**Bench robot arm: product brief**

**Who needs it and why**
- Small laboratories and teaching groups that move sample vials by hand all day.
- People work within its reach, without a fence.

**The product**
- A lightweight robot arm for the table, with a gripper.

**Targets**
- Payload: 0.5 kg in the gripper, anywhere in reach.
- Reach: at least 800 mm from shoulder to fingertips.
- Mass: at most 7.5 kg with gripper, so that one person can carry it.
- Foot: at most 300 x 240 mm of table.
- Sweep: at least 300° round the base.
- Speed: 120°/s at base and shoulder, 180°/s at elbow, wrist and hand roll.
- Duty: pick and place, with short waits.

**What it works with**
- Vials 19.5 mm across and 85 mm long, in racks 27 mm high with 8 x 4 holes, 22.5 mm wide, at 26.3 mm pitch.
- It takes a vial from a full rack without touching the neighbours.
- Supply: 24 V, 200 W, from outside. Computer and stop button also stay outside. One lead, 6 mm thick, lies on the table.

**Safety**
- Contact must be mild: ISO 10218-1 and ISO/TS 15066.
- With the power off, a person can push the arm away.
- At a stop or power cut it must not fall freely.
- No open drives or loose cables to catch fingers or glassware.

**Environment**
- Dry, heated rooms.

**Business**
- 50 a year.
- A premium product: low mass and safe contact come before cost, but few arms share any tooling.
- The maker is a small machine builder with milling, turning, sawing, welding and an assembly bench. Its suppliers offer sheet work, castings, mouldings, printing, springs, textiles, coating and circuit boards.

**Design reasoning**

**What half a kilogram costs at full stretch**

With links of 307 and 310 mm and a hand of 277 mm, the fingertips reach 894 mm from the shoulder. A load centred between the fingers sits 260 mm beyond the wrist, so it alone asks 0.5 x 9.81 x 0.877 = 4.3 Nm at the shoulder, 2.8 Nm at the elbow and 1.3 Nm at the wrist. With the arm's own weight I estimate 9, 5.3 and 2 Nm. That is the worst case for each joint. Every gram beyond the shoulder makes it worse, and also hits harder in a collision.

**Keeping the motors out of the arm**

The simple layout puts each gearmotor at its joint. The elbow's weighs 0.43 kg and the wrist's 0.22 kg. At 307 and 617 mm they would add 2.7 Nm to a shoulder whose motor can hold 5 Nm. So both lie in a tail behind the shoulder, where they help to balance the arm, and cords carry their torque forward. The base and shoulder motors stay in the turret.

The turret has two cheeks with a 76 mm slot for the tail. The tail's end sweeps a radius of 169.5 mm and the slot's floor is 104 mm high. A shoulder height of 276 mm leaves 2.5 mm between them. Fingers could be crushed there, so the slot needs covers that move with the tail and keep them out at every angle, still to be worked out.

**Springs in the cords**

A stiff drive would put the rotor's inertia, multiplied by the ratio squared, behind every contact. Springs in line with the cords separate the two. Four elbow springs of 11.6 N/mm at 30 mm radius give 4 x 11,600 x 0.03² = 42 Nm/rad. The shoulder has about 80 Nm/rad. The elbow's springs are fitted with 4 mm of stretch. With 3.5 mm their idle strands would go slack above 4.9 Nm, short of the 5.3 Nm at full stretch; with 4 mm they stay taut up to 4 x 46.4 N x 0.030 m = 5.6 Nm. That is only 5% above an estimate, which spring tolerance and cord creep can use up, and shoulder and wrist are as tight. All three need more stretch, still to be worked out.

The price is sag: 9 Nm on 80 Nm/rad is 0.11 rad, or about 100 mm at the load from the shoulder alone, and elbow and wrist add their own. An encoder on the motor can't see that, so each cord joint has a second sensor at the joint itself. The difference between the two also shows the load.

Travelling springs fit at the shoulder, where 180° moves 93 mm of cord along a 202 mm strand. They don't fit at the base, where 340° moves 237 mm and the free strand is 63 mm. There each cord has its own drum, which floats on a bearing and leans with a lug on a compression spring in the pedestal. The two springs give 96 Nm/rad.

**Torque, joint by joint**

Base, shoulder and elbow share a 30 mm, 60 W coreless motor. Its 40 mNm/A at 24 V means about 600 rad/s unloaded.

- Base: 23:1 gearhead and a 12.5 to 40 mm cord stage, 73.6:1. The stretched arm has about 0.7 kg m², so the rated 4.6 Nm reaches 120°/s in 0.32 s. Peak is 12 Nm.
- Shoulder: 80:1, 5 Nm rated, 13 Nm peak, 9 Nm needed.
- Elbow: 47:1, 2.9 rated, 10.4 peak, 5.3 needed.
- Wrist: a 25 mm, 20 W motor at 52.8:1, 1 rated, 3 peak, 2 needed.
- Roll: 0.3 Nm rated, enough for 0.5 kg held 50 mm off the axis (0.25 Nm).
- Grip: 25 N on four rubber pads set in vees. At a friction of 0.3 they hold about 25 N, against a weight of 4.9 N.

The wrist's cords pass relay pulleys on the elbow axis, so the wrist motor must also turn with the elbow to hold the wrist's angle.

**The elbow's gears**

The elbow motor lies along the tail and turns a cross shaft with two drums through mitre gears. At peak the shaft carries 10.4 x 11.5/30 = 4.0 Nm, which is 384 N at the teeth's mean radius of 10.4 mm. The gearhead's output is rated for 250 N radially. A bridge astride the gear therefore carries a second bearing at the shaft's end. I estimate its share at 325 N.

**Structure and how it is made**

The beams are 6061 tubes with 1 mm walls, 20.6 mm across in the upper arm and 15.9 mm beyond. At the guard-screw holes the upper tube keeps a section modulus of about 225 mm³, so the shoulder's 13 Nm gives a nominal 58 MPa. The holes' edges see about 2.5 times that, and their fatigue life has to be worked out. Heads, forks and blocks are bonded and pinned to the tubes.

Fifty arms a year won't pay for moulds or dies. Turret and tail plates are laser-cut 6061 with their bearing seats finished afterwards; forks, brackets and the turret floor are milled; pulleys and drums are turned. Spindle, shoulder shaft and base drums are 7075, and the cross shafts are 42CrMo4. Housing, guards and caps are printed in PA12 powder, which allows 1.2 mm guards with their posts in one piece. A knit sleeve over the guards covers cords and joints.

Gearmotors, mitre gears, bearings, cords, turnbuckles, magnets and screws are bought.

**The hand in a full rack**

A neighbouring vial begins 26.3 - 9.75 = 16.55 mm from the gripped one's axis. The fingers have an outside radius of 14.5 mm. Opened by 1 mm each they release the vial and still leave 1 mm to a centred neighbour. The gripper's body stays 9 mm above the neighbours' tops.

**Wires across moving joints**

The lead is clamped under the foot and rises through the hollow spindle, where its cores twist. Two drive boards sit in the far cheek. Six cables for the arm pass the shoulder shaft's 11 mm bore. Two end at the motors in the tail, and four follow the beams. These four cross the elbow, and three go on over the wrist, in loops that hang free under the sleeve between cable ties; on the hand, a bush holds the gripper's cable instead.

**Assembly and service**

The pedestal gets its springs and drums first. The turret floor, with spindle and base motor, is lowered in and clamped from below. The upper arm is built aside, lowered into the slot and hung on its shaft. Forearm and hand follow, then their cords, sensors, guards, sleeve, boards and housing.

Base cords can be renewed with the drums in place, because the winch has a way into each knot's pocket through its barrel, and the base drums' pockets are open from above. One cone-point screw releases the gripper, which is then drawn out and unplugged.

**Check against the brief**

- Payload and duty: missed for holding, to be tested for moving with short waits. Full stretch needs less than peak but about twice the rated torque at shoulder, elbow and wrist. The elbow is over its rating even with the forearm level and the hand hanging, at about 3.3 Nm. The boards sum each motor's heat from its current and have the load set down before a winding reaches 100 °C. The shoulder needs a gearhead of about twice the ratio, elbow and wrist about 2.5 times, with peak current cut to match; all three are then harder to push away. Whether they fit is to be checked: 6 mm are free behind the shoulder's motor and 3 mm behind the elbow's.
- Reach: met, 894 mm against 800 mm.
- Mass: not shown yet. 6.2 kg is specified, but a sum of the pieces comes nearer 6.8 kg. That leaves 0.7 kg below the limit of 7.5 kg for the slot's covers and the new gearheads, which have to be weighed.
- Foot: met, 270 x 208 mm within 300 x 240 mm.
- Sweep: met, 340° between stops against 300°.
- Speed: to be tested under load. Unloaded, the shoulder could run at about 430°/s, or 215°/s with the higher ratio. At full stretch the speed cap for mild contact may hold base, shoulder and elbow below their targets. Whether the buyer allows that is open and must be asked.
- Full rack: missed at the worst. Each vial has 1.5 mm of play all round in its hole, so the opened fingers can touch a neighbour that stands off centre. Between centred vials 1 mm is left, and whether the sprung arm places the hand that well is to be tested. Narrower fingers must enter by the wider diagonal gaps; their width and hold have to be worked out.
- Supply: one 6 mm lead, met; 200 W, to be tested. Shoulder, elbow and wrist at full stretch and speed deliver about 42 W together, but the motors can't all draw peak current at once, so the boards need a shared limit, not yet worked out.
- Mild contact and both standards: missed at the tail's slot, where fingers could be crushed, and after a single fault; otherwise to be tested. At 120°/s the shoulder alone moves the fingertips at 1.9 m/s, and elbow and wrist can add to that. The boards are to work out the fingertips' speed from the joint sensors and cap it at what contact tests allow, at some cost to the stretched arm's joint speeds. Each board has only one controller, so a single fault could lift the cap. A second watch on the speed, which cuts the motors by itself, has to be worked out.
- Pushing away with power off: to be tested. There are no brakes, but the gearheads and the shorted motors resist.
- No free fall: to be tested. It relies on the outside stop contactor, which shorts the motor rail so that the arm sinks. With the lead pulled out that short would be lost, so each drive board has a changeover relay. It joins the motors to the rail only while that carries over 18 V, and otherwise shorts them through 0.2 ohm. A turning motor can't hold it in: at 180°/s the elbow's gives back 3.14 x 47 x 0.04 = 5.9 V, or 15 V with the higher ratio. The slot's covers, the second watch on the speed, the shared current limit, the gearheads, the springs' higher preload and the narrower fingers are not in the model that follows yet, and all hold up its release.
- Covered drives, cords and cables: missed at the tail's slot, to be tested elsewhere. Sleeve and housing cover them, but how the knit folds at both ends of travel must be tried.
- Dry, heated rooms: nothing needs sealing, but the polyethylene cords creep, and how often they need tightening is to be tested.
- Cost: not costed.

Other weak spots: the idle strands still go slack above 8.7 Nm at the base, 9.5 Nm at the shoulder, 5.6 Nm at the elbow and 2.1 Nm at the wrist, as in a hard start at full stretch; more preload must raise these limits. The bridge bearing's 325 N is close to its static rating of about 385 N, so that share must be confirmed or the elbow's peak cut. The base sensor only counts, so the base must find its stop after each start; how it does so without sweeping glassware off the table has to be worked out.

design.py (build123d, millimetres) builds the pieces and their assembly, and ends with product, the parts list, where each made piece names the folder of its shop programs. Its other words: bodies: what moves as one, the first standing still; joins: how the copies of a body hold; joints: a tree, each at 0 in the pose drawn; stops: copies that meet at the end of a range; couples: gears, screws, belts and cables; springs: their two ends; cables: drawn only; order: each copy with the way it comes from, and how far; show: about six seconds of the product at work; stands: false if it is held, hung or bolted down; mounted: what a wall, door or bench holds; slings: cloth or cord fast to two bodies; yearly: how many are made in a year; spec: the ratings, loads, sizes and flows of such a product; drives: what moves each axis; tools: tool points with their payload. Part 1 of 5:

FILE: design.py
"""A light tabletop arm whose four main joints are pulled by cords with springs in line."""

import functools
import math
from collections import namedtuple

from build123d import *


X, Y, Z = Vector(1, 0, 0), Vector(0, 1, 0), Vector(0, 0, 1)
CUT = Mode.SUBTRACT
STANDING, HANGING = (Align.CENTER, Align.CENTER, Align.MIN), (Align.CENTER, Align.CENTER, Align.MAX)
SIDES = (1, -1)

# ---------------------------------------------------------------- skeleton
SHOULDER_Z, UPPER_L, FORE_L = 276, 307, 310
FOOT_YAW, LEAN, ELBOW_BEND = -3, 26, 84.5
WRIST_BEND = 180 - LEAN - ELBOW_BEND
BASE_RANGE, ELBOW_RANGE, WRIST_RANGE, ROLL_RANGE = 170, 135, 120, 170  # to either side
SHOULDER_RANGE = 180  # from level in front to level behind

# Link frames: x along the link, y along the joint axes toward the near cheek, z to the outside of the bend.
BASE, TURRET = Rot(0, 0, FOOT_YAW), Location()
UPPER = Pos(0, 0, SHOULDER_Z) * Rot(0, -90 - LEAN, 0) * Rot(180, 0, 0)
FORE = UPPER * Pos(UPPER_L, 0, 0) * Rot(0, ELBOW_BEND, 0)
HAND = FORE * Pos(FORE_L, 0, 0) * Rot(0, WRIST_BEND, 0)

# ---------------------------------------------------------------- standard parts
PITCH = {1.6: 0.35, 2: 0.4, 2.5: 0.45, 3: 0.5, 4: 0.7, 5: 0.8, 6: 1}
CLEARANCE = {1.6: 1.8, 2: 2.4, 2.5: 2.9, 3: 3.4, 4: 4.5, 5: 5.5}
HEX_KEY = {1.6: 1.3, 2: 1.5, 2.2: 1.5, 2.5: 2, 2.9: 2, 3: 2.5, 4: 3, 5: 4}
HEADS = {  # diameter and height
    "ISO4762": {2: (3.8, 2), 2.5: (4.5, 2.5), 3: (5.5, 3), 4: (7, 4)},
    "ISO7380": {3: (5.7, 1.65), 4: (7.6, 2.2), 5: (9.5, 2.75)},
    "ISO7045": {1.6: (3.2, 1.3), 2: (4, 1.6)},
    "TAPPING": {2.2: (4.2, 1.8), 2.9: (5.5, 2.4)},
}
SUNK_HEAD = 2.24  # ISO 10642 head diameter over thread diameter
Bearing = namedtuple("Bearing", "bore d width ring flange", defaults=(0,))
B6710, B6805, B6903, B6703 = Bearing(50, 62, 6, 53.6), Bearing(25, 37, 7, 28.8), Bearing(17, 30, 7, 21.2), Bearing(17, 23, 4, 19)
B688, B686, BF695 = Bearing(8, 16, 5, 10.6), Bearing(6, 13, 5, 8.2), Bearing(5, 13, 4, 7.6, 15)
MR148 = Bearing(8, 14, 4, 10)
FLANGE_T = 1  # of the flanged bearing
Mitre = namedtuple("Mitre", "module face hub_d back pin")  # back and pin: from the apex
ELBOW_MITRE, WRIST_MITRE, MITRE_TEETH = Mitre(1.25, 6, 15, 19.5, 16), Mitre(1, 4, 14, 15.5, 13.3), 20
CROSS_OFFSET, CROSS_D, CROSS_PIN_D = 23.5, 8, 2.5  # gearhead face to cross shaft; spring pins carry the torque of every drum and mitre gear
Motor = namedtuple("Motor", "gear_d gear_l d length shaft_d shaft_l pilot circle screw screws pin", defaults=(0,))  # length: motor with encoder; pin: from the face to the shaft's cross hole
TURRET_MOTOR, WRIST_MOTOR = Motor(32, 36, 30, 79, 6, 17, 16, 26, 3, 4, 12), Motor(26, 34, 25, 65, 6, 17, 12, 20, 3, 4, CROSS_OFFSET - WRIST_MITRE.pin)
ELBOW_MOTOR = TURRET_MOTOR._replace(shaft_d=CROSS_D, shaft_l=18.5, pin=CROSS_OFFSET - ELBOW_MITRE.pin)
ROLL_MOTOR, GRIP_MOTOR = Motor(16, 17, 16, 25, 3, 10, 7, 13, 2, 2), Motor(13, 27, 13, 25, 3, 9.5, 6, 10, 1.6, 2)
PILOT_H, SMALL_FLAT, MOTOR_PLUG, PLUG_GRIP = 1.5, 0.1, (8, 2.8, 6), 0.04  # SMALL_FLAT: of a small shaft's diameter; half of a plug's length lies in its socket
TURRET_GEARING, ELBOW_GEARING, WRIST_GEARING = 23, 18, 28
Magnet = namedtuple("Magnet", "d height seat")
MAGNET, SMALL_MAGNET = Magnet(6, 3, 0.5), Magnet(4, 4, 1)
SMALL_DOWEL_D, SMALL_DOWEL_L = 3, 10
CONE_TIP = 0.75  # of a cone-point set screw
BREAK, LEAD_IN = 0.4, 0.3  # lead-in chamfers of turned edges and of reamed holes

# ---------------------------------------------------------------- cord drives
CORD_D, GROOVE_W, WIDE_GROOVE, RIM = 1.5, 3.15, 4.15, 2  # a groove takes two turns, a wide one two and a half; RIM: flange above the cord's centre
DRUM_R, ELBOW_R, RELAY_R, WRIST_R = 11.5, 30, 16, 21.7  # to the cord's centre
BASE_WINCH_R, BASE_R, SHOULDER_WINCH_R, SHOULDER_R = 12.5, 40, 8.5, 29.6
DRUM_W, DRUM_FLANGE, DRUM_PIN_Z = 10, 1, 3
ANCHOR_D, KNOT_D = 2, 4.5  # each cord's end has a hole of its own, and its knot a pocket behind that
KNOT_WAY_D, KNOT_WAY_INSET, KNOT_WINDOW_D = 4.6, 5.5, 5.5  # ways into the pockets whose ends are covered: through a barrel, so far from its flange, and through the upper base drum
Coil = namedtuple("Coil", "wire outer turns free fitted")
# Rates of 44, 23, 11.6 and 3.2 N/mm; the idle strands stay taut up to 8.7, 9.5, 5.6 and 2.1 Nm.
BASE_SPRING, SHOULDER_SPRING = Coil(2.2, 12, 5.75, 28, 25), Coil(2.2, 12.5, 9.5, 39.1, 42.6)
ELBOW_SPRING, WRIST_SPRING = Coil(1.9, 10.5, 18, 49, 53), Coil(1.3, 8, 30, 51.4, 59)
NOSE_D, NOSE_TIP, NOSE_ROOT, HOOK_Z, HOOK_HOLE = 4.4, -3.4, 1.5, -0.3, 3  # of eye and eye bolt, from the spring's end; the shoulder springs' hooks need a hole of 2.85
EYE_D, EYE_END, EYE_KNOT, KNOT_HOLE, CORD_HOLE = 6, 9, 4.5, 2.4, 1.7
BOLT_END, NUT_Z, NUT_H, BARREL_L, BARREL_THREAD, BARREL_KNOT = 13.8, 6.3, 2, 16.5, 9.5, 13.5  # each of a loop's two adjusters takes up 3.5 mm of cord
BARREL_FLATS, BARREL_FLATS_L = 5, 5
BUCKLE_M, BUCKLE_D, BUCKLE_L, BUCKLE_EYE_Z, BUCKLE_EYE = 3, 6, 28, 25.5, (3.4, 7, 2)  # drawn half open: 12 mm are left to take up; the eye's hole, outside and thickness
DRUM_MARGIN = 14  # the nearest that a fitting comes to the shoulder drum, at the stops

# ---------------------------------------------------------------- base
FOOT_T, FOOT_HUB_R, FOOT_EDGE, FOOT_BLEND = 12, 79, 4, 50
TABLE_SCREW, TABLE_THREAD_L = 6, 7.5  # the foot is screwed on from under the table
FOOT_LOBES = [(-89, 87, 14, 45), (147, 87, 14, 58)]  # tip x, y; half width there and at the centre
BOSS_R, BOSS_BLEND = 17, 12  # the round end of each lobe
POCKET_START, POCKET_STOP, POCKET_RIB, POCKET_HALF, POCKET_DEPTH = 62, 16, 6, 26, 9  # under the lobes
DISC_D, DISC_TOP, DISC_BEVEL, DISC_CIRCLE, DISC_PILOT = 132, 17, 3, 100, 48
DISC_HEAD_SEAT, DISC_RELIEF = (10.5, 2.5), 3.5  # the foot's threads begin so far down, which gives each disc screw 6 mm to stretch in
HUB_D = 50
HUB_TOP, HUB_CIRCLE = 63.5, 43.5
LOW_BEARING_Z, HIGH_BEARING_Z, NUT_ROOM_D = 21, HUB_TOP - B6805.width, 42
CHANNEL_TURN, CHANNEL_W, CHANNEL_H, CLAMP_X, CLAMP_L, CLAMP_W, CLAMP_T, CLAMP_PITCH, CLAMP_ROUND = 75, 8, 7.8, 58, 26, 10, 2.66, 17, 3.5  # the clamp squeezes the lead by a seventh
LEAD_D = 6
GROMMET_D, GROMMET_L, GROMMET_X = CHANNEL_H, 10, (FOOT_HUB_R - 3, DISC_PILOT / 2 + 2)  # rubber sleeves, threaded on the lead before its plug is crimped, keep it off the edges of the channel's two mouths
DECK_R, DECK_Z, DECK_TOP, DECK_STEP, RING_T = 44, 38.5, 50.5, 0.5, 3  # the magnet ring sits on the deck's step
BAY_X, BAY_Y, BAY_END, BAY_CORNER = -21, 26.5, (30, 36), 3.5  # a bay in each side of the deck holds a spring; BAY_END: radius and angle
BASE_SPRING_Y, BASE_SPRING_Z, TENSION_M, TENSION_L = 33, (DECK_Z + DECK_TOP) / 2, 5, 16  # a tension screw takes up 6 mm of cord
SEAT_FLANGE, SEAT_SPIGOT, SEAT_GROOVE, SEAT_SOCKET = 2.5, 3, 1.2, 4  # of a spring seat
BASE_DRUM_Z, BASE_DRUM_W, LUG_R, LUG_W, LUG_ARC, LUG_PLAY, LUG_TRAVEL = 51.2, 5.9, 35, 5, 8, 0.4, (6, 20)  # LUG_TRAVEL: degrees back and forward in the lower drum's slot
BASE_STOP_R, BASE_STOP_D, BASE_STOP_L, BASE_STOP_SEAT, STOP_PLATE_T, STOP_TAB = 32, 5, 10, 6.5, 2.66, (36.5, 8.2)  # STOP_TAB: reach and width
SPINDLE_BORE, SPINDLE_PILOT, SPINDLE_FLANGE_D, SPINDLE_FLANGE_T, SPINDLE_CIRCLE = 15, 29, 46, 4, 37
END_RING_T, END_RING_SPIGOT, END_RING_GAP, END_RING_CIRCLE = 3, 1, 0.3, 20  # it clamps both inner rings and their spacer against the spindle's shoulder

# ---------------------------------------------------------------- turret
CHEEK_R, HOUSING_Z, HOUSING_BACK, HOUSING_Y, HOUSING_WALL = 54, 35, 71, 91, 2.5
CREASE_Z, CHEEK_LEAN, HOUSING_EDGE, HOUSING_CORNERS, SKIRT = 265, 4, 5, (8, 14), (34, 4)  # SKIRT: height and tuck of the lower edge
PANEL_Z, PANEL_INSET, SEAM_W, SEAM_DEPTH, RIM_BEVEL = (70, 264), 6, 0.8, 0.6, 2  # a seam runs round the flat panel of each cheek
SLOT_Y, SLOT_Z, RIM_Y, RIM_Z, RIM_T, LINER_WALL, SEAM = 38, 104, 50, 93, 4, 2, 0.15
RIM_SCREW_Y, RIM_SCREW_Z, LOW_RIM_SCREW_Z, TAB_L, TAB_W = 46, (267, 284), 114, 5.2, 8
FLOOR_Z, FLOOR_TOP, FLOOR_FRONT, FLOOR_BACK, TONGUE_R = 67, 75, -50.5, 28, 16.5
UPSTAND_X, UPSTAND_T, UPSTAND_H = (-44, -12), 7.5, 12  # the far plate's front is screwed to it
SIDE_Y, PLATE_T, STANDOFF_L, OUTER_T = 40.5, 4.76, 35, 3.04
SIDE_OUT = SIDE_Y + PLATE_T
OUTER_Y = SIDE_OUT + STANDOFF_L
SIDE_R, SIDE_FRONT, SIDE_Z = 42, -45, FLOOR_Z - 2  # front and lower edge lie 1.5 diameters or more from the floor screws
SIDE_BACK = [(62, SIDE_Z), (62, 96), (48, 115)]
PLATE_DOWEL_X, PLATE_SCREW_PITCH, DOWEL_D, DOWEL_L = (-28, 11), 21, 4, 12  # each side plate has two dowels, each between two screws
NEAR_STANDOFFS, FAR_STANDOFFS = ([(8, 86), (-35, 215), top] for top in ((12, 232), (33, 238)))  # x and z; between the cords, and beside the plugs
LINER_POSTS = [(x, side * y) for x, y in ((-36, 28), (20, 24)) for side in SIDES]
BASE_MOTOR, SHOULDER_MOTOR = (-28, 63), (48, 79)  # x and y; x and z
STIRRUP_T, STIRRUP_LEG, STIRRUP_R, STIRRUP_PITCH = 5.5, (7.5, 2 * TONGUE_R), 10, 16  # it carries the base winch's outer bearing
STIRRUP_DOWEL_SEAT, STIRRUP_DOWEL_PITCH = 6, 27  # two dowels set that bearing in line with the gearhead
POST_D, POST_L, POST_SPIGOT_D, POST_SPIGOT_L = 9, STANDOFF_L - 0.2, 6, 4.5  # two locating posts do so for the shoulder winch; the standoffs alone space the plates
LOCATING_POSTS = [(x, 85) for x in (25, -33)]  # x and z
SEAT_PILOT, SEAT_D, SEAT_T, SEAT_CIRCLE = 34, 52, 4, 43  # shoulder bearing housing
SHOULDER_CORD_Y, PULLEY_T, SHOULDER_HUB_D = (58.5, 72), 6, 30
SHOULDER_STOP_R, SHOULDER_STOP_D, SHOULDER_STOP_L, STOP_LUG_R, STOP_LUG_H, STOP_LUG_ARC = 21.5, 6, 25, 17.5, 5, (4, 34)  # a pin in the pulley meets two lugs on the bearing housing
SHAFT_NEAR, SHAFT_FAR, SHAFT_BORE, WIRE_SLOT, SHAFT_COLLAR, KEY_W, KEY_L, KEY_Y = 78.5, -50, 11, (-33, -15, 7), 3, 5, 18, 65  # DIN 6885 key
SENSOR_D, SENSOR_T, SENSOR_PITCH, SENSOR_POST_L, WASHER_T = 26, 1, 20, 30, 0.3
BASE_SENSOR_Z = DECK_TOP + 1  # beside the ring's upper edge, where its field turns in the chip's plane
BOARD_W, BOARD_L, BOARD_T, BOARD_AT, BOARD_HOLES, BOARD_POSTS = 60, 94, 1.6, (19, 159), (44, 58), (5, 14)
MOTOR_PLUGS, SUPPLY_PLUGS, SENSOR_PLUGS = (19, 0, -19), (22, -13), (9.6, -0.6)  # along the board's upper and lower edge
POWER_PLUG_H, PEG_D, PEG_Y, SENSOR_PLUG_H = 7.4, 3, BOARD_L / 2 - 4.6, 2.9  # Micro-Fit 3.0 and JST SH

# ---------------------------------------------------------------- upper arm
ROOT_X, ROOT_R, ROOT_Y, ROOT_TOP, ROOT_BOTTOM, ROOT_WALL, ROOT_EDGE = 52, 169.5, 36.5, 50, (-27, -21), 1.5, 4
ROOT_POST_X, ROOT_SCREWS = 45, [(-150, 22), (-144, -11)]
TAIL_Y = 30  # inside of the tail plates
TAIL_OUT = TAIL_Y + PLATE_T
TAIL_OUTLINE = [(45, -16), (45, 11), (-70, 45), (-124, 45), (-164, 24), (-164, -16)]
TAIL_WINDOWS = [[(-18, -8), (-18, 20), (-72, 36), (-82, 36), (-82, -8)], [(-90, -8), (-90, 16), (-122, 16), (-122, -8)]]
ELBOW_MOTOR_AT, WRIST_MOTOR_AT, BRACKET_T, BRACKET_END, BRACKET_PITCH = (-130, 0), (-90, 32), 6, 9, 9  # gearhead faces
BRIDGE_L, BRIDGE_W, BRIDGE_GAP, BRIDGE_EYE_R, BRIDGE_BOSS_R, BRIDGE_LIP_D = 39, 13, 28, 8.5, 7.9, 12.5  # it carries the end of the elbow gearhead's shaft
BRIDGE_BEARING_Z, BRIDGE_BOSS_Z, BRIDGE_WEB_Z, BRIDGE_TOP = 14.7, 15.5, 16.2, 20.5  # from the gearhead's face
BRIDGE_GROOVE_W, BRIDGE_GROOVE_H, BRIDGE_M, BRIDGE_PITCH = 9, 1.9, 2.5, (33.5, 6.5)  # the groove clears the cross shaft
ELBOW_CROSS, WRIST_CROSS = ((x - CROSS_OFFSET, z) for x, z in (ELBOW_MOTOR_AT, WRIST_MOTOR_AT))
ELBOW_CORD_Y, WRIST_CORD_Y, FORE_CORD_Y = 27.5, 16.5, 11.5
BLOCK_BACK, BLOCK_END, BLOCK_HALF, BLOCK_SIDE, SHAFT_PIN_Y = -12, 50, 14, 12, 5
WING, WING_TOP, WING_DOWEL_X, WING_SCREW_X = (15, 43), -3, 19, (27.5, 38)
UPPER_TUBE, FORE_TUBE, TUBE_WALL, GLUE_GAP, PIN_D = 20.637, 15.875, 1, 0.06, 3
UPPER_START, ELBOW_NECK, PLUG_L, UPPER_PIN_X = 20, 20, 23, 30
ELBOW_HEAD_Y, SPACER_L, RELAY_Y, RELAY_W = 6.5, 6, 9, 11
ELBOW_SPRING_START, WRIST_SPRING_START = 80, 58  # the nearest that the travelling springs come to the shoulder

# ---------------------------------------------------------------- forearm and hand
Stop = namedtuple("Stop", "d length r angle")  # a hardened pin through beam and head, r from the joint; the fork's horns meet it at this angle
ELBOW_STOP, WRIST_STOP = Stop(5, 50, 35, ELBOW_RANGE), Stop(4, 35, 27, WRIST_RANGE)
Fork = namedtuple("Fork", "inner eye_r hole circle yoke socket stop")  # the forearm's beam sits two diameters deep in its socket
ELBOW_FORK, WRIST_FORK = Fork(20.5, 16, 18.5, 24.5, 40, 34, ELBOW_STOP), Fork(14.5, 14, 10, 20.5, 34, 22, WRIST_STOP)
ARM_T, YOKE_T, SOCKET_HALF = 4, 6, 10.5
PULLEY_SPIGOT_D, PULLEY_SPIGOT_L = ELBOW_FORK.hole - 0.02, 3  # it centres an elbow pulley in the fork's eye; both eyes are reamed in one pass
WRIST_NECK, WRIST_HEAD_Y = 17, 6
ELBOW_PULLEY_Y, WRIST_PULLEY_Y = ELBOW_FORK.inner + ARM_T, WRIST_FORK.inner - PULLEY_T
RELAY_BEARING_Y = ELBOW_HEAD_Y + SPACER_L
ELBOW_BEARING_Y = RELAY_BEARING_Y + B688.width + SPACER_L
ELBOW_SHAFT_Y, WRIST_SHAFT_Y = ELBOW_BEARING_Y + B688.width, WRIST_FORK.inner
Cap = namedtuple("Cap", "r height round board screws")
ELBOW_CAP, WRIST_CAP = Cap(31, 10.2, 8, 3, [(0, 22), (0, -22)]), Cap(23, 12, 8, 2.2, [(18, 5.5), (18, -5.5)])
GUARD_WALL, GUARD_POST_D, POST_FLOOR = 1.2, 9, 2.5
UPPER_POSTS, FORE_POSTS, HAND_POSTS = (90, 205), (110, 225), (70, 100)
ROLL_PLATE_X, ROLL_X, ROLL_BOSS_X, ROLL_FLANGE_D, ROLL_FLANGE_T, ROLL_NECK_D, ROLL_CIRCLE = 127, 131, 112, 46, 9, 27, 39.5
SPUR_MODULE, ROLL_TEETH, PINION_TEETH, ROLL_GEAR = 0.5, 60, 16, (133, 137)  # roll and gripper have the same pinion
ROLL_OFFSET = SPUR_MODULE * (ROLL_TEETH + PINION_TEETH) / 2
ROLL_BEARING_X, ROLL_END, ROLL_SPINDLE_END, ROLL_BORE = 140, 193.5, 210, 13.5

# ---------------------------------------------------------------- service loops over elbow and wrist
POWER_D, SIGNAL_D, ROW_PITCH = 3.5, 2.5, 2.8  # a loop's cables lie side by side in rows
TIE_W, TIE_T, TIE_L, TIE_LOCK_W, TIE_LOCK_H = 2.5, 1, 150, 4.5, 3.5
TIE_BACK, TIE_INSET = 70, 4  # a loop's first tie sits on the beam, so far before the joint; its second on the fork, so far from the socket's end
Service = namedtuple("Service", "rows tube fork rise fall")  # rise: x and z from the first tie, and slope; fall: x and z in the next link, and slope
ELBOW_SERVICE, WRIST_SERVICE = Service(4, UPPER_TUBE, ELBOW_FORK, (10, 6, 60), (0, 19, -20)), Service(3, FORE_TUBE, WRIST_FORK, (6, 2, 35), (11, 20, -45))

# ---------------------------------------------------------------- cuff and gripper
CUFF_X, CUFF_END, CUFF_D, HEM_R = 187, 197, 38, 17
NECK_D, NECK_END, ADAPTER_D, LID_X, ADAPTER_SCREW_X, ADAPTER_SCREW_TURN = 20, 205, 25, 219, 207.5, 108
TOOL_CIRCLE, TOOL_PILOT = 20, 15
STOP_R, STOP_D, STOP_L = 14.3, 3, 32
STOP_SEAT, STOP_GROOVE_W, STOP_GROOVE_H = 6, 3.5, 1.2
LID_T, BODY_H, BAR_L, BAR_W, BOSS_FLATS = 3, 21, 100, 20, 35
WAY_W, WAY_DEPTH, TONGUE_W, JAW_Y, JAW_STROKE, JAW_CLOSE, JAW_PLAY = 15.2, 6, 10, (5, 15), 29, 1, 0.05  # each rack is guided over its length, between lid and ledge
JAW_HEAD, JAW_STEP, RACK_END, RACK_GAPS, FINGER_SCREW = (-3, 6), 0.3, -34, range(-20, 3), (2.6, 9)  # the head clears the pinion and the other rack
FINGER_R, FINGER_L, FINGER_GAP, FINGER_SHOULDER, FINGER_ROOF = 14.5, 34, 5, 8, 8
FINGER_TOP = -BODY_H - 0.3
FINGER_GROOVE_D, FINGER_LEAD, PAD_W, PAD_L, PAD_T, PAD_TURN = 20.5, 1.5, 7, 22, 1, 53  # two rubber pads form a vee in each finger
GRIP = HAND * Plane(origin=(LID_X + LID_T, 0, 0), x_dir=-Z, z_dir=-X).location  # z upward from the lid's underside, y along the bar

# ---------------------------------------------------------------- sleeve
CLOTH, CLOTH_GAP = 0.8, 0.04
LAP_RISE, LAP_START, LAP_END = (180, 202), 222, 238  # two lengths of sleeve lap here on the forearm
# Rows along a link: x, inner z, outer z, half width, fullness inside and outside, depth of the drapes.
UPPER_ROWS = [(40, -26.5, 51, 36.5, 11, 11, 0), (52, -27, 50, 36.5, 11, 11, 0), (100, -30.5, 48, 36.5, 11, 10, 0), (150, -32.5, 45, 36.5, 11, 9, 0),
              (195, -34.5, 42, 36.5, 11, 9, 0), (235, -36.5, 39, 37, 11, 9, 0)]
FORE_ROWS = [(85, -35.5, 22, 36, 3.6, 5, 0), (125, -34.5, 22, 34, 3, 4.5, 0), (170, -35, 23, 32.5, 2.8, 4.5, 0), (212, -36.5, 24, 32, 2.6, 4.5, 0), (250, -37.5, 25, 32, 2.6, 5, 0)]
HAND_ROWS = [(55, -29, 25, 29, 3, 3.4, 1), (74, -29, 24, 25.5, 2.4, 2.8, 1.2), (94, -30, 23, 23, 2.2, 2.4, 0.9), (114, -30, 24, 24, 2.1, 2.1, 0.3), (130, -30, 29, 26.5, 2, 1.9, 0),
             (142, -28, 26.5, 26.5, 2, 2, 0), (156, -20, 21, 20, 2, 2, 0), (171, -17.5, 18.5, 17.5, 2, 2, 0), (186, -HEM_R, HEM_R, HEM_R, 2, 2, 0), (199, -HEM_R, HEM_R, HEM_R, 2, 2, 0)]
# Rows round a joint: angle and radius outside, angle and radius inside, half width, fullness inside and outside, sag between the pulleys, depth of the folds.
ELBOW_ROWS = [(-48, 54, 56, 66, 39.5, 9, 8, 1, 0.5), (-18, 37, 51, 58, 41.5, 7, 8, 4, 1.2), (14, 34, 47, 53, 42, 6, 8, 6, 1.5), (42, 34, 43, 51, 42, 5, 8, 6.5, 1.5),
              (70, 34, 38, 51, 42, 5, 8, 6, 1.5), (102, 34, 33, 55, 41.5, 4.5, 8, 5, 1.2), (142, 44, 25, 66, 39, 4, 6, 1.5, 0.4)]
WRIST_ROWS = [(-48, 38, 49, 52, 32.5, 2.8, 5, 0, 0.3), (-8, 26.5, 41, 45, 33, 3, 5, 0, 0.9), (35, 26.5, 34, 39, 33, 3.4, 5, 0, 1.1), (76, 26.5, 26, 37, 33, 3.4, 5, 0, 0.9),
              (118, 37, 17, 46, 31.5, 3.2, 4, 0, 0.3)]
STATION_STEP, FAN_STEPS, HALF_POINTS = 10, 4, 28

# ---------------------------------------------------------------- what the arm works on
VIAL_D, VIAL_L, SHORT_VIAL_L, VIAL_CAP_H, FILL_H = 19.5, 85, 37, 7, 29
RACK_AT, RACK_YAW, RACK_PITCH, RACK_HOLES, RACK_H, RACK_HOLE_D, RACK_FLOOR, RACK_VIAL = (-422, -34), -4, 26.3, (8, 4), 27, 22.5, 4, (3, 2)


# ================================================================ tools of the trade
def point(frame, x, y, z):
    return (frame * Pos(x, y, z)).position


def way(frame, direction):
    return point(frame, *direction) - frame.position


def place(frame, origin, z_dir, x_dir=None):
    """Where a piece stands in a link: its origin, its z axis and, if it matters, its x axis."""
    return frame * Plane(origin=origin, z_dir=z_dir, x_dir=x_dir).location


def polar(r, angle):
    return r * math.cos(math.radians(angle)), r * math.sin(math.radians(angle))


def circle_of(d, count, start=0):
    return [polar(d / 2, start + 360 * k / count) for k in range(count)]


def half_section(*corners):
    """The section of a turned piece, from corners (r, z) or (r, z, chamfer)."""
    points = []
    for before, (r, z, *cut), after in zip(corners[-1:] + corners[:-1], corners, corners[1:] + corners[:1]):
        here = Vector(r, 0, z)
        points += [here + (Vector(c[0], 0, c[1]) - here).normalized() * cut[0] for c in (before, after)] if cut else [here]
    return Face(Wire.make_polygon(points))


def rounded(corners, radius):
    """A polygon with all its corners rounded."""
    face = Face(Wire.make_polygon(corners))
    return face.fillet_2d(radius, face.vertices())


# A set of equal holes: their mouths, the way they run, and how they are finished ("drill", "ream" or "tap").
Holes = namedtuple("Holes", "name spots along d depth kind through sink counterbore point", defaults=("drill", True, 0, None, False))


def clear(name, spots, along, m, depth, sunk=False, counterbore=None):
    return Holes(name, spots, along, CLEARANCE[m], depth, sink=SUNK_HEAD * m * sunk, counterbore=counterbore)


def tapped(name, spots, along, m, depth, through=False):
    return Holes(name, spots, along, m, depth, "tap", through)


def reamed(name, spots, along, d, depth, through=True):
    return Holes(name, spots, along, d, depth, "ream", through, d + 2 * LEAD_IN)


def cross_pins(r, *heights):
    """For spring pins, along x through a round piece."""
    return Holes("cross pin", [(r, 0, z) for z in heights], -X, CROSS_PIN_D, 2 * r)


def anchors(r, pocket_r, *places):
    """From the floor of a cord's groove into its knot's pocket; r is to the cord's centre, and a place is an angle and a height."""
    floor = r - CORD_D / 2
    return [Holes("cord anchor", [(*polar(floor, angle), z)], -Vector(*polar(1, angle)), ANCHOR_D, floor - pocket_r, through=False) for angle, z in places]


def arc_slot(r, start, end, width):
    with BuildSketch() as plan:
        SlotArc(Edge.make_three_point_arc(polar(r, start), polar(r, (start + end) / 2), polar(r, end)), width)
    return plan.sketch


def core_depth(holes):
    """How deep a blind hole is drilled for its tap or reamer."""
    return holes.depth + (0 if holes.through or holes.kind == "drill" else 2 * PITCH[holes.d] if holes.kind == "tap" else 0.6)


def seats(frame, holes, drop=0):
    """Where the heads of the screws in these holes bear."""
    drop += holes.counterbore[1] if holes.counterbore else 0
    return [place(frame, Vector(spot) + holes.along * drop, -holes.along) for spot in holes.spots]


def drill(*sets):
    """Cuts sets of holes into the part that is being built."""
    for holes in sets:
        with Locations(*(place(Location(), spot, -holes.along) for spot in holes.spots)):
            Cylinder(holes.d / 2, holes.depth, align=HANGING, mode=CUT)
            if holes.kind != "drill" and not holes.through:
                Cylinder((holes.d - (PITCH[holes.d] if holes.kind == "tap" else 0.2)) / 2, core_depth(holes), align=HANGING, mode=CUT)
            if holes.point:
                with Locations((0, 0, -holes.depth)):
                    Cone(0, holes.d / 2, 0.3 * holes.d, align=HANGING, mode=CUT)
            if holes.sink:
                Cone(holes.d / 2, holes.sink / 2, (holes.sink - holes.d) / 2, align=HANGING, mode=CUT)
            if holes.counterbore:
                Cylinder(holes.counterbore[0] / 2, holes.counterbore[1], align=HANGING, mode=CUT)


def at_height(spots, z):
    return [(x, y, z) for x, y in spots]


def face_circle(motor, x=0, y=0):
    """The screw circle in a gearhead's face."""
    return [(x + u, y + v) for u, v in circle_of(motor.circle, motor.screws, 45 if motor.screws == 4 else 90)]


def tooth_flank(module, teeth, backlash):
    """Radius and half angle of an involute tooth, from root to tip."""
    pitch_r, pressure = module * teeth / 2, math.radians(20)
    base_r, root_r, tip_r = pitch_r * math.cos(pressure), pitch_r - 1.25 * module, pitch_r + module
    involute = lambda r: math.tan(a := math.acos(min(base_r / r, 1))) - a
    start = max(base_r, root_r)
    radii = [root_r] * (root_r < base_r) + [start + (tip_r - start) * k / 3 for k in range(4)]
    return [(r, (math.pi * module / 2 - backlash) / (2 * pitch_r) + involute(pitch_r) - involute(r)) for r in radii]


def toothed(flank, teeth, z=0):
    """The outline of a wheel with a tooth on +x."""
    tooth = [(r, -a) for r, a in flank] + flank[::-1]
    return Wire.make_polygon([(*polar(r, math.degrees(a) + 360 * k / teeth), z) for k in range(teeth) for r, a in tooth])


GEAR_BACKLASH = 0.06


def spur(module, teeth, z):
    return Face(toothed(tooth_flank(module, teeth, GEAR_BACKLASH), teeth, z))


# ================================================================ standard parts
@functools.cache
def make_screw(kind, m, length):
    with BuildPart() as screw:
        tip, headless = (m / 2, -length, (m - CONE_TIP) / 2 if kind == "ISO4027" else 0.12 * m), kind in ("ISO4026", "ISO4027")
        if headless:
            top, outline = 0, [(m / 2, 0)]
        elif kind == "ISO10642":
            top, outline = 0, [(m / 2, -(SUNK_HEAD - 1) * m / 2), (SUNK_HEAD * m / 2, 0)]
        else:
            d, top = HEADS[kind][m]
            crown = [(d / 2, top, 0.1 * m)] if kind == "ISO4762" else [(d / 2, 0.25 * top), (0.44 * d, 0.6 * top), (0.3 * d, top)]
            outline = [(m / 2, 0), (d / 2, 0), *crown]
        revolve(half_section((0, -length), tip, *outline, (0, top)), Axis.Z)
        with BuildSketch(Plane.XY.offset(top)):
            RegularPolygon((m / 2 if headless else HEX_KEY[m] * 0.8) / 2, 6, major_radius=False)
        extrude(amount=-0.4 * m, mode=CUT)
    return screw.part


@functools.cache
def make_dowel(d, length):
    with BuildPart() as dowel:
        revolve(half_section((0, 0), (d / 2, 0, d / 10), (d / 2, length, d / 10), (0, length)), Axis.Z)
    return dowel.part


@functools.cache
def make_spring_pin(d, length):
    """Its slit is left undrawn."""
    with BuildPart() as pin:
        revolve(half_section((0.3 * d, 0), (d / 2, 0, d / 10), (d / 2, length, d / 10), (0.3 * d, length)), Axis.Z)
    return pin.part


@functools.cache
def make_ring(bore, d, height):
    """A washer, a spacer or a magnet."""
    with BuildPart() as ring:
        revolve(half_section((bore / 2, 0), (d / 2, 0), (d / 2, height), (bore / 2, height)), Axis.Z)
    return ring.part


@functools.cache
def make_inner_ring(b):
    with BuildPart() as ring:
        revolve(half_section((b.bore / 2, 0, 0.25), (b.ring / 2, 0), (b.ring / 2, b.width), (b.bore / 2, b.width, 0.25)), Axis.Z)
    return ring.part


@functools.cache
def make_outer_ring(b):
    inner = b.ring / 2 + 0.22
    foot = [(b.flange / 2, 0), (b.flange / 2, FLANGE_T), (b.d / 2, FLANGE_T)] if b.flange else [(b.d / 2, 0, 0.25)]
    with BuildPart() as ring:
        revolve(half_section((inner, 0), *foot, (b.d / 2, b.width, 0.25), (inner, b.width)), Axis.Z)
    return ring.part


STUD_L, FEMALE_L = {3: 4.5, 4: 4.5}, 8  # threads of the hexagon standoffs


@functools.cache
def make_standoff(m, flats, length, stud):
    with BuildPart() as standoff:
        with BuildSketch():
            RegularPolygon(flats / 2, 6, major_radius=False)
        extrude(amount=length)
        drill(Holes("thread", [(0, 0, length)], -Z, m, min(FEMALE_L, length - 0.5)))
        Cylinder(m / 2, stud or FEMALE_L, align=HANGING if stud else STANDING, mode=Mode.ADD if stud else CUT)
    return standoff.part


@functools.cache
def make_thin_nut():
    with BuildPart() as nut:
        with BuildSketch():
            RegularPolygon(7 / 2, 6, major_radius=False)
            Circle(4 / 2, mode=CUT)
        extrude(amount=NUT_H)
    return nut.part


@functools.cache
def make_turnbuckle():
    """Sleeve with a tommy hole, a left-hand and a right-hand eye, and their lock nuts; drawn as one."""
    hole, outside, thickness = BUCKLE_EYE
    with BuildPart() as buckle:
        Cylinder(BUCKLE_D / 2, BUCKLE_L)
        Cylinder(BUCKLE_M / 2, 2 * BUCKLE_EYE_Z - hole - 1)
        for side in SIDES:
            with BuildSketch(Plane.XY.offset(side * BUCKLE_L / 2)):
                RegularPolygon(5.5 / 2, 6, major_radius=False)
            extrude(amount=side * NUT_H)
            with BuildSketch(Plane.XZ):
                with Locations((0, side * BUCKLE_EYE_Z)):
                    Circle(outside / 2)
                    Circle(hole / 2, mode=CUT)
            extrude(amount=thickness / 2, both=True)
        drill(Holes("tommy hole", [(BUCKLE_D / 2, 0, 0)], -X, 2, BUCKLE_D))
    return buckle.part


@functools.cache
def make_motor_plug():
    with BuildPart() as plug:
        Box(*MOTOR_PLUG)
    return plug.part


def make_key():
    with BuildPart() as key:
        with BuildSketch():
            SlotOverall(KEY_L, KEY_W)
        extrude(amount=KEY_W)
    return key.part


# Gearmotors: the mounting face is z = 0, the shaft points to +z, and its cross hole or flat to +x.
GEAR_FRONT, GEAR_BACK, ROTOR_SHAFT, SUN_R, SUN_L, ENCODER_L, RUN = 10, 4, 4, 3.5, 6, 11, 0.03


def face_holes(motor):
    return Holes("face threads", at_height(face_circle(motor), 0), -Z, motor.screw, 2.5 * motor.screw)


@functools.cache
def make_gearhead(m):
    r, shaft, rotor = m.gear_d / 2, m.shaft_d / 2 + RUN, ROTOR_SHAFT / 2 + RUN
    with BuildPart() as gearhead:
        revolve(half_section((shaft, PILOT_H), (m.pilot / 2 - RUN, PILOT_H, 0.3), (m.pilot / 2 - RUN, 0), (r, 0, 0.3), (r, -m.gear_l, 0.3), (rotor, -m.gear_l),
                             (rotor, GEAR_BACK - m.gear_l), (r - 2.5, GEAR_BACK - m.gear_l), (r - 2.5, -GEAR_FRONT), (shaft, -GEAR_FRONT)), Axis.Z)
        drill(face_holes(m))
    return gearhead.part


@functools.cache
def make_carrier(m):
    """Output shaft with the planet carrier; the planets are left undrawn."""
    r, low = m.gear_d / 2 - 3.5, -m.gear_l + GEAR_BACK + 1
    with BuildPart() as carrier:
        revolve(half_section((0, m.shaft_l), (m.shaft_d / 2, m.shaft_l, 0.3), (m.shaft_d / 2, -GEAR_FRONT - RUN), (r, -GEAR_FRONT - RUN), (r, low),
                             (SUN_R + 0.2, low), (SUN_R + 0.2, low + SUN_L - 0.7), (0, low + SUN_L - 0.7)), Axis.Z)
        drill(cross_pins(m.shaft_d / 2, m.pin))
    return carrier.part


@functools.cache
def make_stator(m):
    """Can, core magnet, brush cap and encoder of a coreless motor."""
    r, bore, top, end = m.d / 2, ROTOR_SHAFT / 2 + RUN, -m.gear_l, -m.gear_l - m.length
    cap = end + ENCODER_L + 8
    with BuildPart() as stator:
        revolve(half_section((bore, top), (r, top), (r, end + ENCODER_L), (r - 2, end + ENCODER_L), (r - 2, end, 1), (0, end), (0, end + 3), (bore, end + 3), (bore, cap),
                             (r - 2, cap), (r - 2, top - 4), (r - 4.6, top - 4), (r - 4.6, cap + 6), (bore, cap + 6)), Axis.Z)
    return stator.part


@functools.cache
def make_armature(m):
    """Shaft, sun pinion and bell winding of a coreless motor."""
    r, shaft, top, end = m.d / 2, ROTOR_SHAFT / 2, -m.gear_l, -m.gear_l - m.length
    cap, sun = end + ENCODER_L + 8, top + GEAR_BACK + RUN
    with BuildPart() as armature:
        revolve(half_section((0, sun + SUN_L), (SUN_R, sun + SUN_L), (SUN_R, sun), (shaft, sun), (shaft, cap + 5), (r - 4.2, cap + 5), (r - 4.2, top - 6), (r - 2.4, top - 6),
                             (r - 2.4, cap + 2), (shaft, cap + 2), (shaft, end + 3 + RUN), (0, end + 3 + RUN)), Axis.Z)
    return armature.part


def make_small_case(m):
    r, shaft = m.d / 2, m.shaft_d / 2 + RUN
    with BuildPart() as case:
        revolve(half_section((shaft, 1), (m.pilot / 2 - RUN, 1), (m.pilot / 2 - RUN, 0), (r, 0), (r, -m.gear_l - m.length, 0.5), (0, -m.gear_l - m.length), (0, -8), (shaft, -8)), Axis.Z)
        with Locations((0, 0, -m.gear_l - m.length)):
            Box(MOTOR_PLUG[0] - PLUG_GRIP, *MOTOR_PLUG[1:], mode=CUT)
        drill(face_holes(m))
    return case.part


def make_small_shaft(m):
    with BuildPart() as shaft:
        revolve(half_section((0, RUN - 8), (m.shaft_d / 2, RUN - 8), (m.shaft_d / 2, m.shaft_l, 0.2), (0, m.shaft_l)), Axis.Z)
        with Locations((m.shaft_d * (1 - SMALL_FLAT), 0, 3)):
            Box(m.shaft_d, m.shaft_d, m.shaft_l, align=STANDING, mode=CUT)
    return shaft.part


def back_cone(g, rise):
    """Radius and height of a point on a mitre gear's back cone, so far outside its pitch circle."""
    r, step = g.module * MITRE_TEETH / 2, rise * math.sqrt(0.5)
    return r + step, r - step


def mitre_corners(g):
    """Tip and root of the teeth at their heel, then at their toe."""
    heel = [back_cone(g, rise * g.module) for rise in (0.97, -1.5)]
    toe = 1 - g.face / math.hypot(*back_cone(g, 0))
    return heel + [(r * toe, z * toe) for r, z in heel]


@functools.cache
def make_mitre_gear(g):
    """Straight mitre gear, its apex at the origin."""
    lean, bore, (tip, root, toe_tip, toe_root) = math.sqrt(0.5), CROSS_D / 2, mitre_corners(g)
    r = g.module * MITRE_TEETH / 2
    flank = [(back_cone(g, b - r / lean), a / lean) for b, a in tooth_flank(g.module, MITRE_TEETH / lean, 2 * GEAR_BACKLASH)]
    with BuildPart() as gear:
        loft([Face(toothed([(u * z / h, a) for (u, h), a in flank], MITRE_TEETH, z)) for z in (r / 2, g.back)], ruled=True)
        revolve(half_section((bore, toe_root[1]), toe_root, toe_tip, tip, root, (g.hub_d / 2, root[1]), (g.hub_d / 2, g.back), (bore, g.back)), Axis.Z, mode=Mode.INTERSECT)
        drill(cross_pins(g.hub_d / 2, g.pin))
    return gear.part


# ================================================================ cords, springs and their fittings
@functools.cache
def make_spring(coil):
    with BuildPart() as spring:
        with BuildSketch():
            Circle(coil.outer / 2)
            Circle(coil.outer / 2 - coil.wire, mode=CUT)
        extrude(amount=coil.fitted)
    return spring.part


NOSE = [(0, NOSE_TIP), (NOSE_D / 2, NOSE_TIP, BREAK), (NOSE_D / 2, NOSE_ROOT)]
HOOK_EYE = Holes("hook eye", [(NOSE_D / 2, 0, HOOK_Z)], -X, HOOK_HOLE, NOSE_D)
EYE = half_section(*NOSE, (EYE_D / 2, NOSE_ROOT, 0.3), (EYE_D / 2, EYE_END, 0.8), (0, EYE_END))
EYE_HOLES = [HOOK_EYE, Holes("knot hole", [(0, EYE_D / 2, EYE_KNOT)], -Y, KNOT_HOLE, EYE_D), Holes("cord hole", [(0, 0, EYE_END)], -Z, CORD_HOLE, EYE_END - EYE_KNOT, through=False)]
EYE_BOLT = half_section(*NOSE, (1.5, NOSE_ROOT), (1.5, NOSE_ROOT + 1.3), (2, NOSE_ROOT + 1.3), (2, BOLT_END, 0.5), (0, BOLT_END))
BARREL = half_section((0, 0), (EYE_D / 2, 0, 0.3), (EYE_D / 2, BARREL_L, 0.8), (0, BARREL_L))
BARREL_HOLES = [tapped("thread", [(0, 0, 0)], Z, 4, BARREL_THREAD), Holes("knot hole", [(0, EYE_D / 2, BARREL_KNOT)], -Y, KNOT_HOLE, EYE_D),
                Holes("cord hole", [(0, 0, BARREL_L)], -Z, CORD_HOLE, BARREL_L - BARREL_KNOT, through=False)]
BARREL_Z = NUT_Z + NUT_H


def turned(section, *holes):
    with BuildPart() as piece:
        revolve(section, Axis.Z)
        drill(*holes)
    return piece.part


@functools.cache
def make_cord_eye():
    return turned(EYE, *EYE_HOLES)


@functools.cache
def make_eye_bolt():
    return turned(EYE_BOLT, HOOK_EYE)


@functools.cache
def make_adjuster():
    with BuildPart() as barrel:
        revolve(BARREL, Axis.Z)
        with Locations(*((side * (BARREL_FLATS + EYE_D) / 2, 0, BARREL_L) for side in SIDES)):
            Box(EYE_D, EYE_D, BARREL_FLATS_L, align=HANGING, mode=CUT)
        drill(*BARREL_HOLES)
    return barrel.part


# A loop lies in its own xy plane, round a small wheel at the origin and a large one at x = span.
# starts: how far along the strand on +y, and along that on -y, a spring begins; its adjuster faces the small wheel.
# turnbuckle: where its middle lies on the strand on -y, in a loop without springs.
Loop = namedtuple("Loop", "small large span coil starts turnbuckle", defaults=(None, (), None))


def strand(loop, side):
    """Where a strand leaves the small wheel, the way it runs, and the way out of the loop."""
    slope = (loop.large - loop.small) / loop.span
    out = Vector(-slope, side * math.sqrt(1 - slope**2), 0)
    return out * loop.small, Vector(abs(out.Y), side * slope, 0), out


def on_strand(loop, side, distance):
    """z along the strand, y into the loop."""
    origin, along, out = strand(loop, side)
    return place(Location(), origin + along * distance, along, along.cross(out))


def spring_places(loop):
    return [on_strand(loop, side, start) for side, start in zip(SIDES, loop.starts)]


def by_pass(loop, side):
    """Where a cord goes round the fitting in a strand: distances along the strand, and out of the loop."""
    if loop.coil:
        start, aside = loop.starts[SIDES.index(side)], -loop.coil.outer / 2 - CORD_D
        first, last = start - BARREL_Z - BARREL_KNOT, start + loop.coil.fitted + EYE_KNOT
        return [(first, 0), (first, aside), (last, aside), (last, 0)]
    if loop.turnbuckle and side < 0:
        eye, over = BUCKLE_EYE_Z + (BUCKLE_EYE[0] - CORD_D) / 2, BUCKLE_EYE[2] / 2 + CORD_D
        half = [(eye + 8, 0), (eye + 4, over), (eye, over), (eye, -BUCKLE_D / 2 - CORD_D)]
        return [(loop.turnbuckle - s, out) for s, out in half] + [(loop.turnbuckle + s, out) for s, out in half[::-1]]
    return []


@functools.cache
def make_cord(loop):
    """The turns on each wheel are drawn as one, and the slack length beside each spring or turnbuckle lies straight."""
    centre, sides = Vector(loop.span, 0, 0), []
    for side in SIDES:
        origin, along, out = strand(loop, side)
        sides.append([origin, *(origin + along * s + out * aside for s, aside in by_pass(loop, side)), centre + out * loop.large])
    with BuildPart() as cord:
        with BuildLine() as path:
            for corners in sides:
                if len(corners) > 2:
                    FilletPolyline(*corners, radius=0.9)
                else:
                    Line(*corners)
            ThreePointArc(sides[0][0], -X * loop.small, sides[1][0])
            ThreePointArc(sides[0][-1], centre + X * loop.large, sides[1][-1])
        wire = path.wire()
        with BuildSketch(Plane(origin=wire @ 0, z_dir=wire % 0, x_dir=Z)):
            Circle(CORD_D / 2)
        sweep(path=wire)
    return cord.part


def travel(radius, angle):
    return radius * math.radians(angle)


SHOULDER_TRAVEL, ELBOW_TRAVEL = travel(SHOULDER_R, 90 - LEAN), travel(ELBOW_R, ELBOW_BEND)
WRIST_TRAVEL = travel(RELAY_R, ELBOW_BEND) + travel(WRIST_R, WRIST_BEND)
ELBOW_MIDDLE = ELBOW_SPRING_START - ELBOW_CROSS[0] + travel(ELBOW_R, ELBOW_RANGE)

WRIST_MIDDLE = WRIST_SPRING_START - WRIST_CROSS[0] + travel(RELAY_R, ELBOW_RANGE) + travel(WRIST_R, WRIST_RANGE)
SHOULDER_SPRING_START = DRUM_MARGIN + BARREL_Z + BARREL_L
BASE_LOOP = Loop(BASE_WINCH_R, BASE_R, math.hypot(*BASE_MOTOR))  # each base cord is one strand, from the winch to a drum of its own; drawn as a loop
SHOULDER_LOOP = Loop(SHOULDER_WINCH_R, SHOULDER_R, math.hypot(SHOULDER_MOTOR[0], SHOULDER_Z - SHOULDER_MOTOR[1]), SHOULDER_SPRING,
                     (SHOULDER_SPRING_START + SHOULDER_TRAVEL, SHOULDER_SPRING_START + travel(SHOULDER_R, SHOULDER_RANGE) - SHOULDER_TRAVEL))
ELBOW_LOOP = Loop(DRUM_R, ELBOW_R, UPPER_L - ELBOW_CROSS[0], ELBOW_SPRING, (ELBOW_MIDDLE + ELBOW_TRAVEL, ELBOW_MIDDLE - ELBOW_TRAVEL))
WRIST_LOOP = Loop(DRUM_R, RELAY_R, math.hypot(UPPER_L - WRIST_CROSS[0], WRIST_CROSS[1]), WRIST_SPRING, (WRIST_MIDDLE + WRIST_TRAVEL, WRIST_MIDDLE - WRIST_TRAVEL))
FORE_LOOP = Loop(RELAY_R, WRIST_R, FORE_L, turnbuckle=FORE_L / 2 - travel(WRIST_R, WRIST_BEND))


def groove(r, z, width=GROOVE_W):
    """Corners of a cord groove, for a section that runs upward."""
    return [(r + RIM, z - width / 2), (r - CORD_D / 2, z - width / 2), (r - CORD_D / 2, z + width / 2), (r + RIM, z + width / 2)]


def reel(r, start, end):
    """Corners of a drum's barrel and flanges, for a section that runs upward."""
    return [(r + RIM, start - DRUM_FLANGE, 0.2), *groove(r, (start + end) / 2, end - start), (r + RIM, end + DRUM_FLANGE, 0.2)]


DRUM_RECESS_D, DRUM_RECESS_H, DRUM_POCKET_R = 15.6, 4, 7.2  # the recess clears a bearing's flange or a gear's hub
DRUM_BARREL = DRUM_FLANGE, DRUM_W - DRUM_FLANGE
DRUM = half_section((CROSS_D / 2, 0, LEAD_IN), *reel(DRUM_R, *DRUM_BARREL), (DRUM_RECESS_D / 2, DRUM_W), (DRUM_RECESS_D / 2, DRUM_W - DRUM_RECESS_H), (CROSS_D / 2, DRUM_W - DRUM_RECESS_H, LEAD_IN))


def reel_anchors(r, pocket_r, barrel):
    """One beside each flange, so that one cord winds on where the other winds off. Next to each, a way leads through the barrel into the same pocket:
    the cord's end goes in at the anchor, comes out there to be knotted, and is drawn back, with the drum in its place."""
    ends, ways = (anchors(r, pocket_r, *((side * 90, z + side * inset) for side, z in zip(SIDES, barrel))) for inset in (0.6 * ANCHOR_D, KNOT_WAY_INSET))
    return ends + [holes._replace(name="knot way", d=KNOT_WAY_D) for holes in ways]


DRUM_HOLES = [Holes("knot pockets", [(0, side * DRUM_POCKET_R, 0) for side in SIDES], Z, KNOT_D, DRUM_W), cross_pins(DRUM_R - CORD_D / 2, DRUM_PIN_Z), *reel_anchors(DRUM_R, DRUM_POCKET_R, DRUM_BARREL)]


@functools.cache
def make_drum():
    return turned(DRUM, *DRUM_HOLES)


# A winch is pinned on a turret gearhead's shaft, and its far end runs in a flanged bearing
Winch = namedtuple("Winch", "r start hub_r barrel shoulder")
BASE_WINCH, SHOULDER_WINCH = Winch(BASE_WINCH_R, 2.5, 7, (10.5, 25), 27), Winch(SHOULDER_WINCH_R, PLATE_T + 1, 7.5, (14.5, 35.5), OUTER_Y - FLANGE_T - SIDE_Y)
WINCH_POCKET_R, WINCH_ANCHOR_Z = 7.4, (22, 27, 33.3)  # pockets of the base winch, cross holes of the shoulder winch


def winch_section(w):
    end, ring, journal = w.shoulder + BF695.width, BF695.ring / 2, BF695.bore / 2
    return half_section((0, w.start), (w.hub_r, w.start, BREAK), (w.hub_r, w.barrel[0] - DRUM_FLANGE), *reel(w.r, *w.barrel), (ring, w.barrel[1] + DRUM_FLANGE), (ring, w.shoulder),
                        (journal, w.shoulder), (journal, end, BREAK), (0, end))


def winch_holes(w):
    floor, (first, last) = w.r - CORD_D / 2, w.barrel
    bore = reamed("shaft bore", [(0, 0, w.start)], Z, TURRET_MOTOR.shaft_d, TURRET_MOTOR.shaft_l + 0.3 - w.start, False)
    if w is BASE_WINCH:
        return [bore, cross_pins(floor, TURRET_MOTOR.pin), Holes("knot pockets", [(0, side * WINCH_POCKET_R, last + DRUM_FLANGE) for side in SIDES], -Z, KNOT_D, last + DRUM_FLANGE - first - 0.6 * ANCHOR_D, through=False, point=True),
                *reel_anchors(w.r, WINCH_POCKET_R, w.barrel)]
    spots = [(0, floor, z) for z in WINCH_ANCHOR_Z]
    return [bore, cross_pins(w.hub_r, TURRET_MOTOR.pin), Holes("cord anchor in the flange", [(0, floor + 0.55 * ANCHOR_D, first - DRUM_FLANGE)], Z, ANCHOR_D, DRUM_FLANGE),
            Holes("cord anchors", spots, -Y, ANCHOR_D, 2 * floor), Holes("knot pockets", spots, -Y, KNOT_D - 0.5, KNOT_D + 0.5, through=False, point=True)]


def make_base_winch():
    return turned(winch_section(BASE_WINCH), *winch_holes(BASE_WINCH))


def make_shoulder_drum():
    return turned(winch_section(SHOULDER_WINCH), *winch_holes(SHOULDER_WINCH))


# ================================================================ base
def foot_outline():
    with BuildSketch() as outline:
        Circle(FOOT_HUB_R)
        for x, y, r, root in FOOT_LOBES:
            for side in SIDES:
                with BuildLine():
                    tip = Vector(x, side * y)
                    along, across = tip.normalized(), Z.cross(tip.normalized())
                    slope = (root - r) / tip.length
                    out = [along * slope + across * (s * math.sqrt(1 - slope**2)) for s in SIDES]
                    Polyline(tip + out[1] * r, out[1] * root, out[0] * root, tip + out[0] * r)
                    ThreePointArc(tip + out[0] * r, tip + along * r, tip + out[1] * r)
                make_face()
                with Locations(Pos(tip) * Rot(0, 0, 180 + side * math.degrees(math.atan2(y, x)))):
                    Circle(BOSS_R)
        necks = [Vector(v) for v in outline.vertices() if Vector(v).length > FOOT_HUB_R + 3]
        fillet([v for v in outline.vertices() if Vector(v) not in necks], FOOT_BLEND)
        fillet([v for v in outline.vertices() if Vector(v) in necks], BOSS_BLEND)
    return outline.sketch


DISC_SCREWS, DISC_DOWEL = circle_of(DISC_CIRCLE, 6, 30), [(-DISC_CIRCLE / 2, 0)]
CHANNEL = Rot(0, 0, CHANNEL_TURN)
FOOT_HOLES = [tapped("disc threads", at_height(DISC_SCREWS, FOOT_T), -Z, 5, FOOT_T, True)._replace(counterbore=(CLEARANCE[5], DISC_RELIEF)),
              reamed("dowel hole", at_height(DISC_DOWEL, FOOT_T), -Z, DOWEL_D - 0.02, FOOT_T),
              tapped("table threads", [(x, side * y, 0) for x, y, *_ in FOOT_LOBES for side in SIDES], Z, TABLE_SCREW, TABLE_THREAD_L),
              tapped("lead clamp threads", [point(CHANNEL, CLAMP_X, side * CLAMP_PITCH / 2, CLAMP_T) for side in SIDES], Z, 2.5, 6.2)]
CHANNEL_PLAN = CHANNEL * rounded([(0, -CHANNEL_W / 2), (FOOT_HUB_R + 20, -CHANNEL_W / 2), (FOOT_HUB_R + 20, CHANNEL_W / 2), (0, CHANNEL_W / 2)], 3.5)
CLAMP_RECESS = CHANNEL * rounded([(CLAMP_X + u * (CLAMP_W / 2 + 0.5), v * (CLAMP_L / 2 + 0.5)) for u, v in ((-1, -1), (1, -1), (1, 1), (-1, 1))], CLAMP_ROUND)


def foot_pockets():
    pockets = []
    for x, y, r, root in FOOT_LOBES:
        length = math.hypot(x, y)
        half = lambda s: root + (r - root) * s / length - POCKET_RIB
        edge = [(POCKET_START, min(half(POCKET_START), POCKET_HALF)), (POCKET_START + 18, half(POCKET_START + 18)), (length - POCKET_STOP, half(length - POCKET_STOP))]
        edge = edge if half(POCKET_START) > POCKET_HALF else edge[::2]
        pockets += [Rot(0, 0, side * math.degrees(math.atan2(y, x))) * rounded([(s, -w) for s, w in edge] + edge[::-1], 7) for side in SIDES]
    return pockets


def make_foot():
    with BuildPart() as foot:
        extrude(foot_outline(), FOOT_T, dir=Z)
        fillet(foot.edges().group_by(Axis.Z)[-1], FOOT_EDGE)
        Cylinder(DISC_PILOT / 2, FOOT_T, align=STANDING, mode=CUT)
        extrude(CHANNEL_PLAN, CHANNEL_H, dir=Z, mode=CUT)
        extrude(CLAMP_RECESS, CLAMP_T, dir=Z, mode=CUT)
        extrude(foot_pockets(), POCKET_DEPTH, dir=Z, mode=CUT)
        drill(*FOOT_HOLES)
    return foot.part


CLAMP_HOLES = [clear("screw holes", [(0, side * CLAMP_PITCH / 2, 0) for side in SIDES], Z, 2.5, CLAMP_T, sunk=True)]


def make_lead_clamp():
    with BuildPart() as clamp:
        with BuildSketch():
            RectangleRounded(CLAMP_W, CLAMP_L, CLAMP_ROUND)
        extrude(amount=CLAMP_T)
        drill(*CLAMP_HOLES)
    return clamp.part


RING_Z, HUB_SHOULDER_R = DECK_TOP - RING_T, B6710.ring / 2 - 0.5
PEDESTAL = half_section((NUT_ROOM_D / 2, FOOT_T - 2, BREAK), (DISC_PILOT / 2 - 0.03, FOOT_T - 2, 0.6), (DISC_PILOT / 2 - 0.03, FOOT_T), (DISC_D / 2, FOOT_T, BREAK), (DISC_D / 2, DISC_TOP, DISC_BEVEL),
                        (HUB_D / 2, DISC_TOP, 2), (HUB_D / 2, DECK_Z), (DECK_R + DECK_STEP, DECK_Z, BREAK), (DECK_R + DECK_STEP, RING_Z), (DECK_R - RUN, RING_Z), (DECK_R - RUN, DECK_TOP, BREAK),
                        (HUB_SHOULDER_R, DECK_TOP), (HUB_SHOULDER_R, BASE_DRUM_Z), (HUB_D / 2, BASE_DRUM_Z), (HUB_D / 2, HUB_TOP, BREAK),
                        (B6805.d / 2, HUB_TOP, BREAK), (B6805.d / 2, HIGH_BEARING_Z), (B6805.d / 2 - 1.5, HIGH_BEARING_Z),
                        (B6805.d / 2 - 1.5, LOW_BEARING_Z + B6805.width), (B6805.d / 2, LOW_BEARING_Z + B6805.width), (B6805.d / 2, LOW_BEARING_Z, BREAK), (NUT_ROOM_D / 2, LOW_BEARING_Z))
HUB_SCREWS = circle_of(HUB_CIRCLE, 6, 30)
PEDESTAL_HOLES = [clear("disc screws", at_height(DISC_SCREWS, DISC_TOP), -Z, 5, DISC_TOP - FOOT_T, counterbore=DISC_HEAD_SEAT), Holes("rim holes", at_height(circle_of(118, 12, 15), DISC_TOP), -Z, 4, DISC_TOP - FOOT_T),
                  tapped("stop plate threads", at_height(HUB_SCREWS, HUB_TOP), -Z, 3, 6.5),
                  Holes("openings", at_height(circle_of(76, 6), FOOT_T), Z, 11, DISC_TOP - FOOT_T), reamed("dowel hole", at_height(DISC_DOWEL, FOOT_T), Z, DOWEL_D + 0.03, DISC_TOP - FOOT_T),
                  tapped("tension screw threads", [(BAY_X, side * BASE_SPRING_Y, BASE_SPRING_Z) for side in SIDES], -X, TENSION_M, 12, True)]


def spring_bay(side):
    r, angle = BAY_END
    return rounded([(x, side * y) for x, y in ((BAY_X, BAY_Y), (LUG_W + 3, BAY_Y), polar(r, angle), polar(2 * DECK_R, angle), (BAY_X, 2 * DECK_R))], BAY_CORNER)
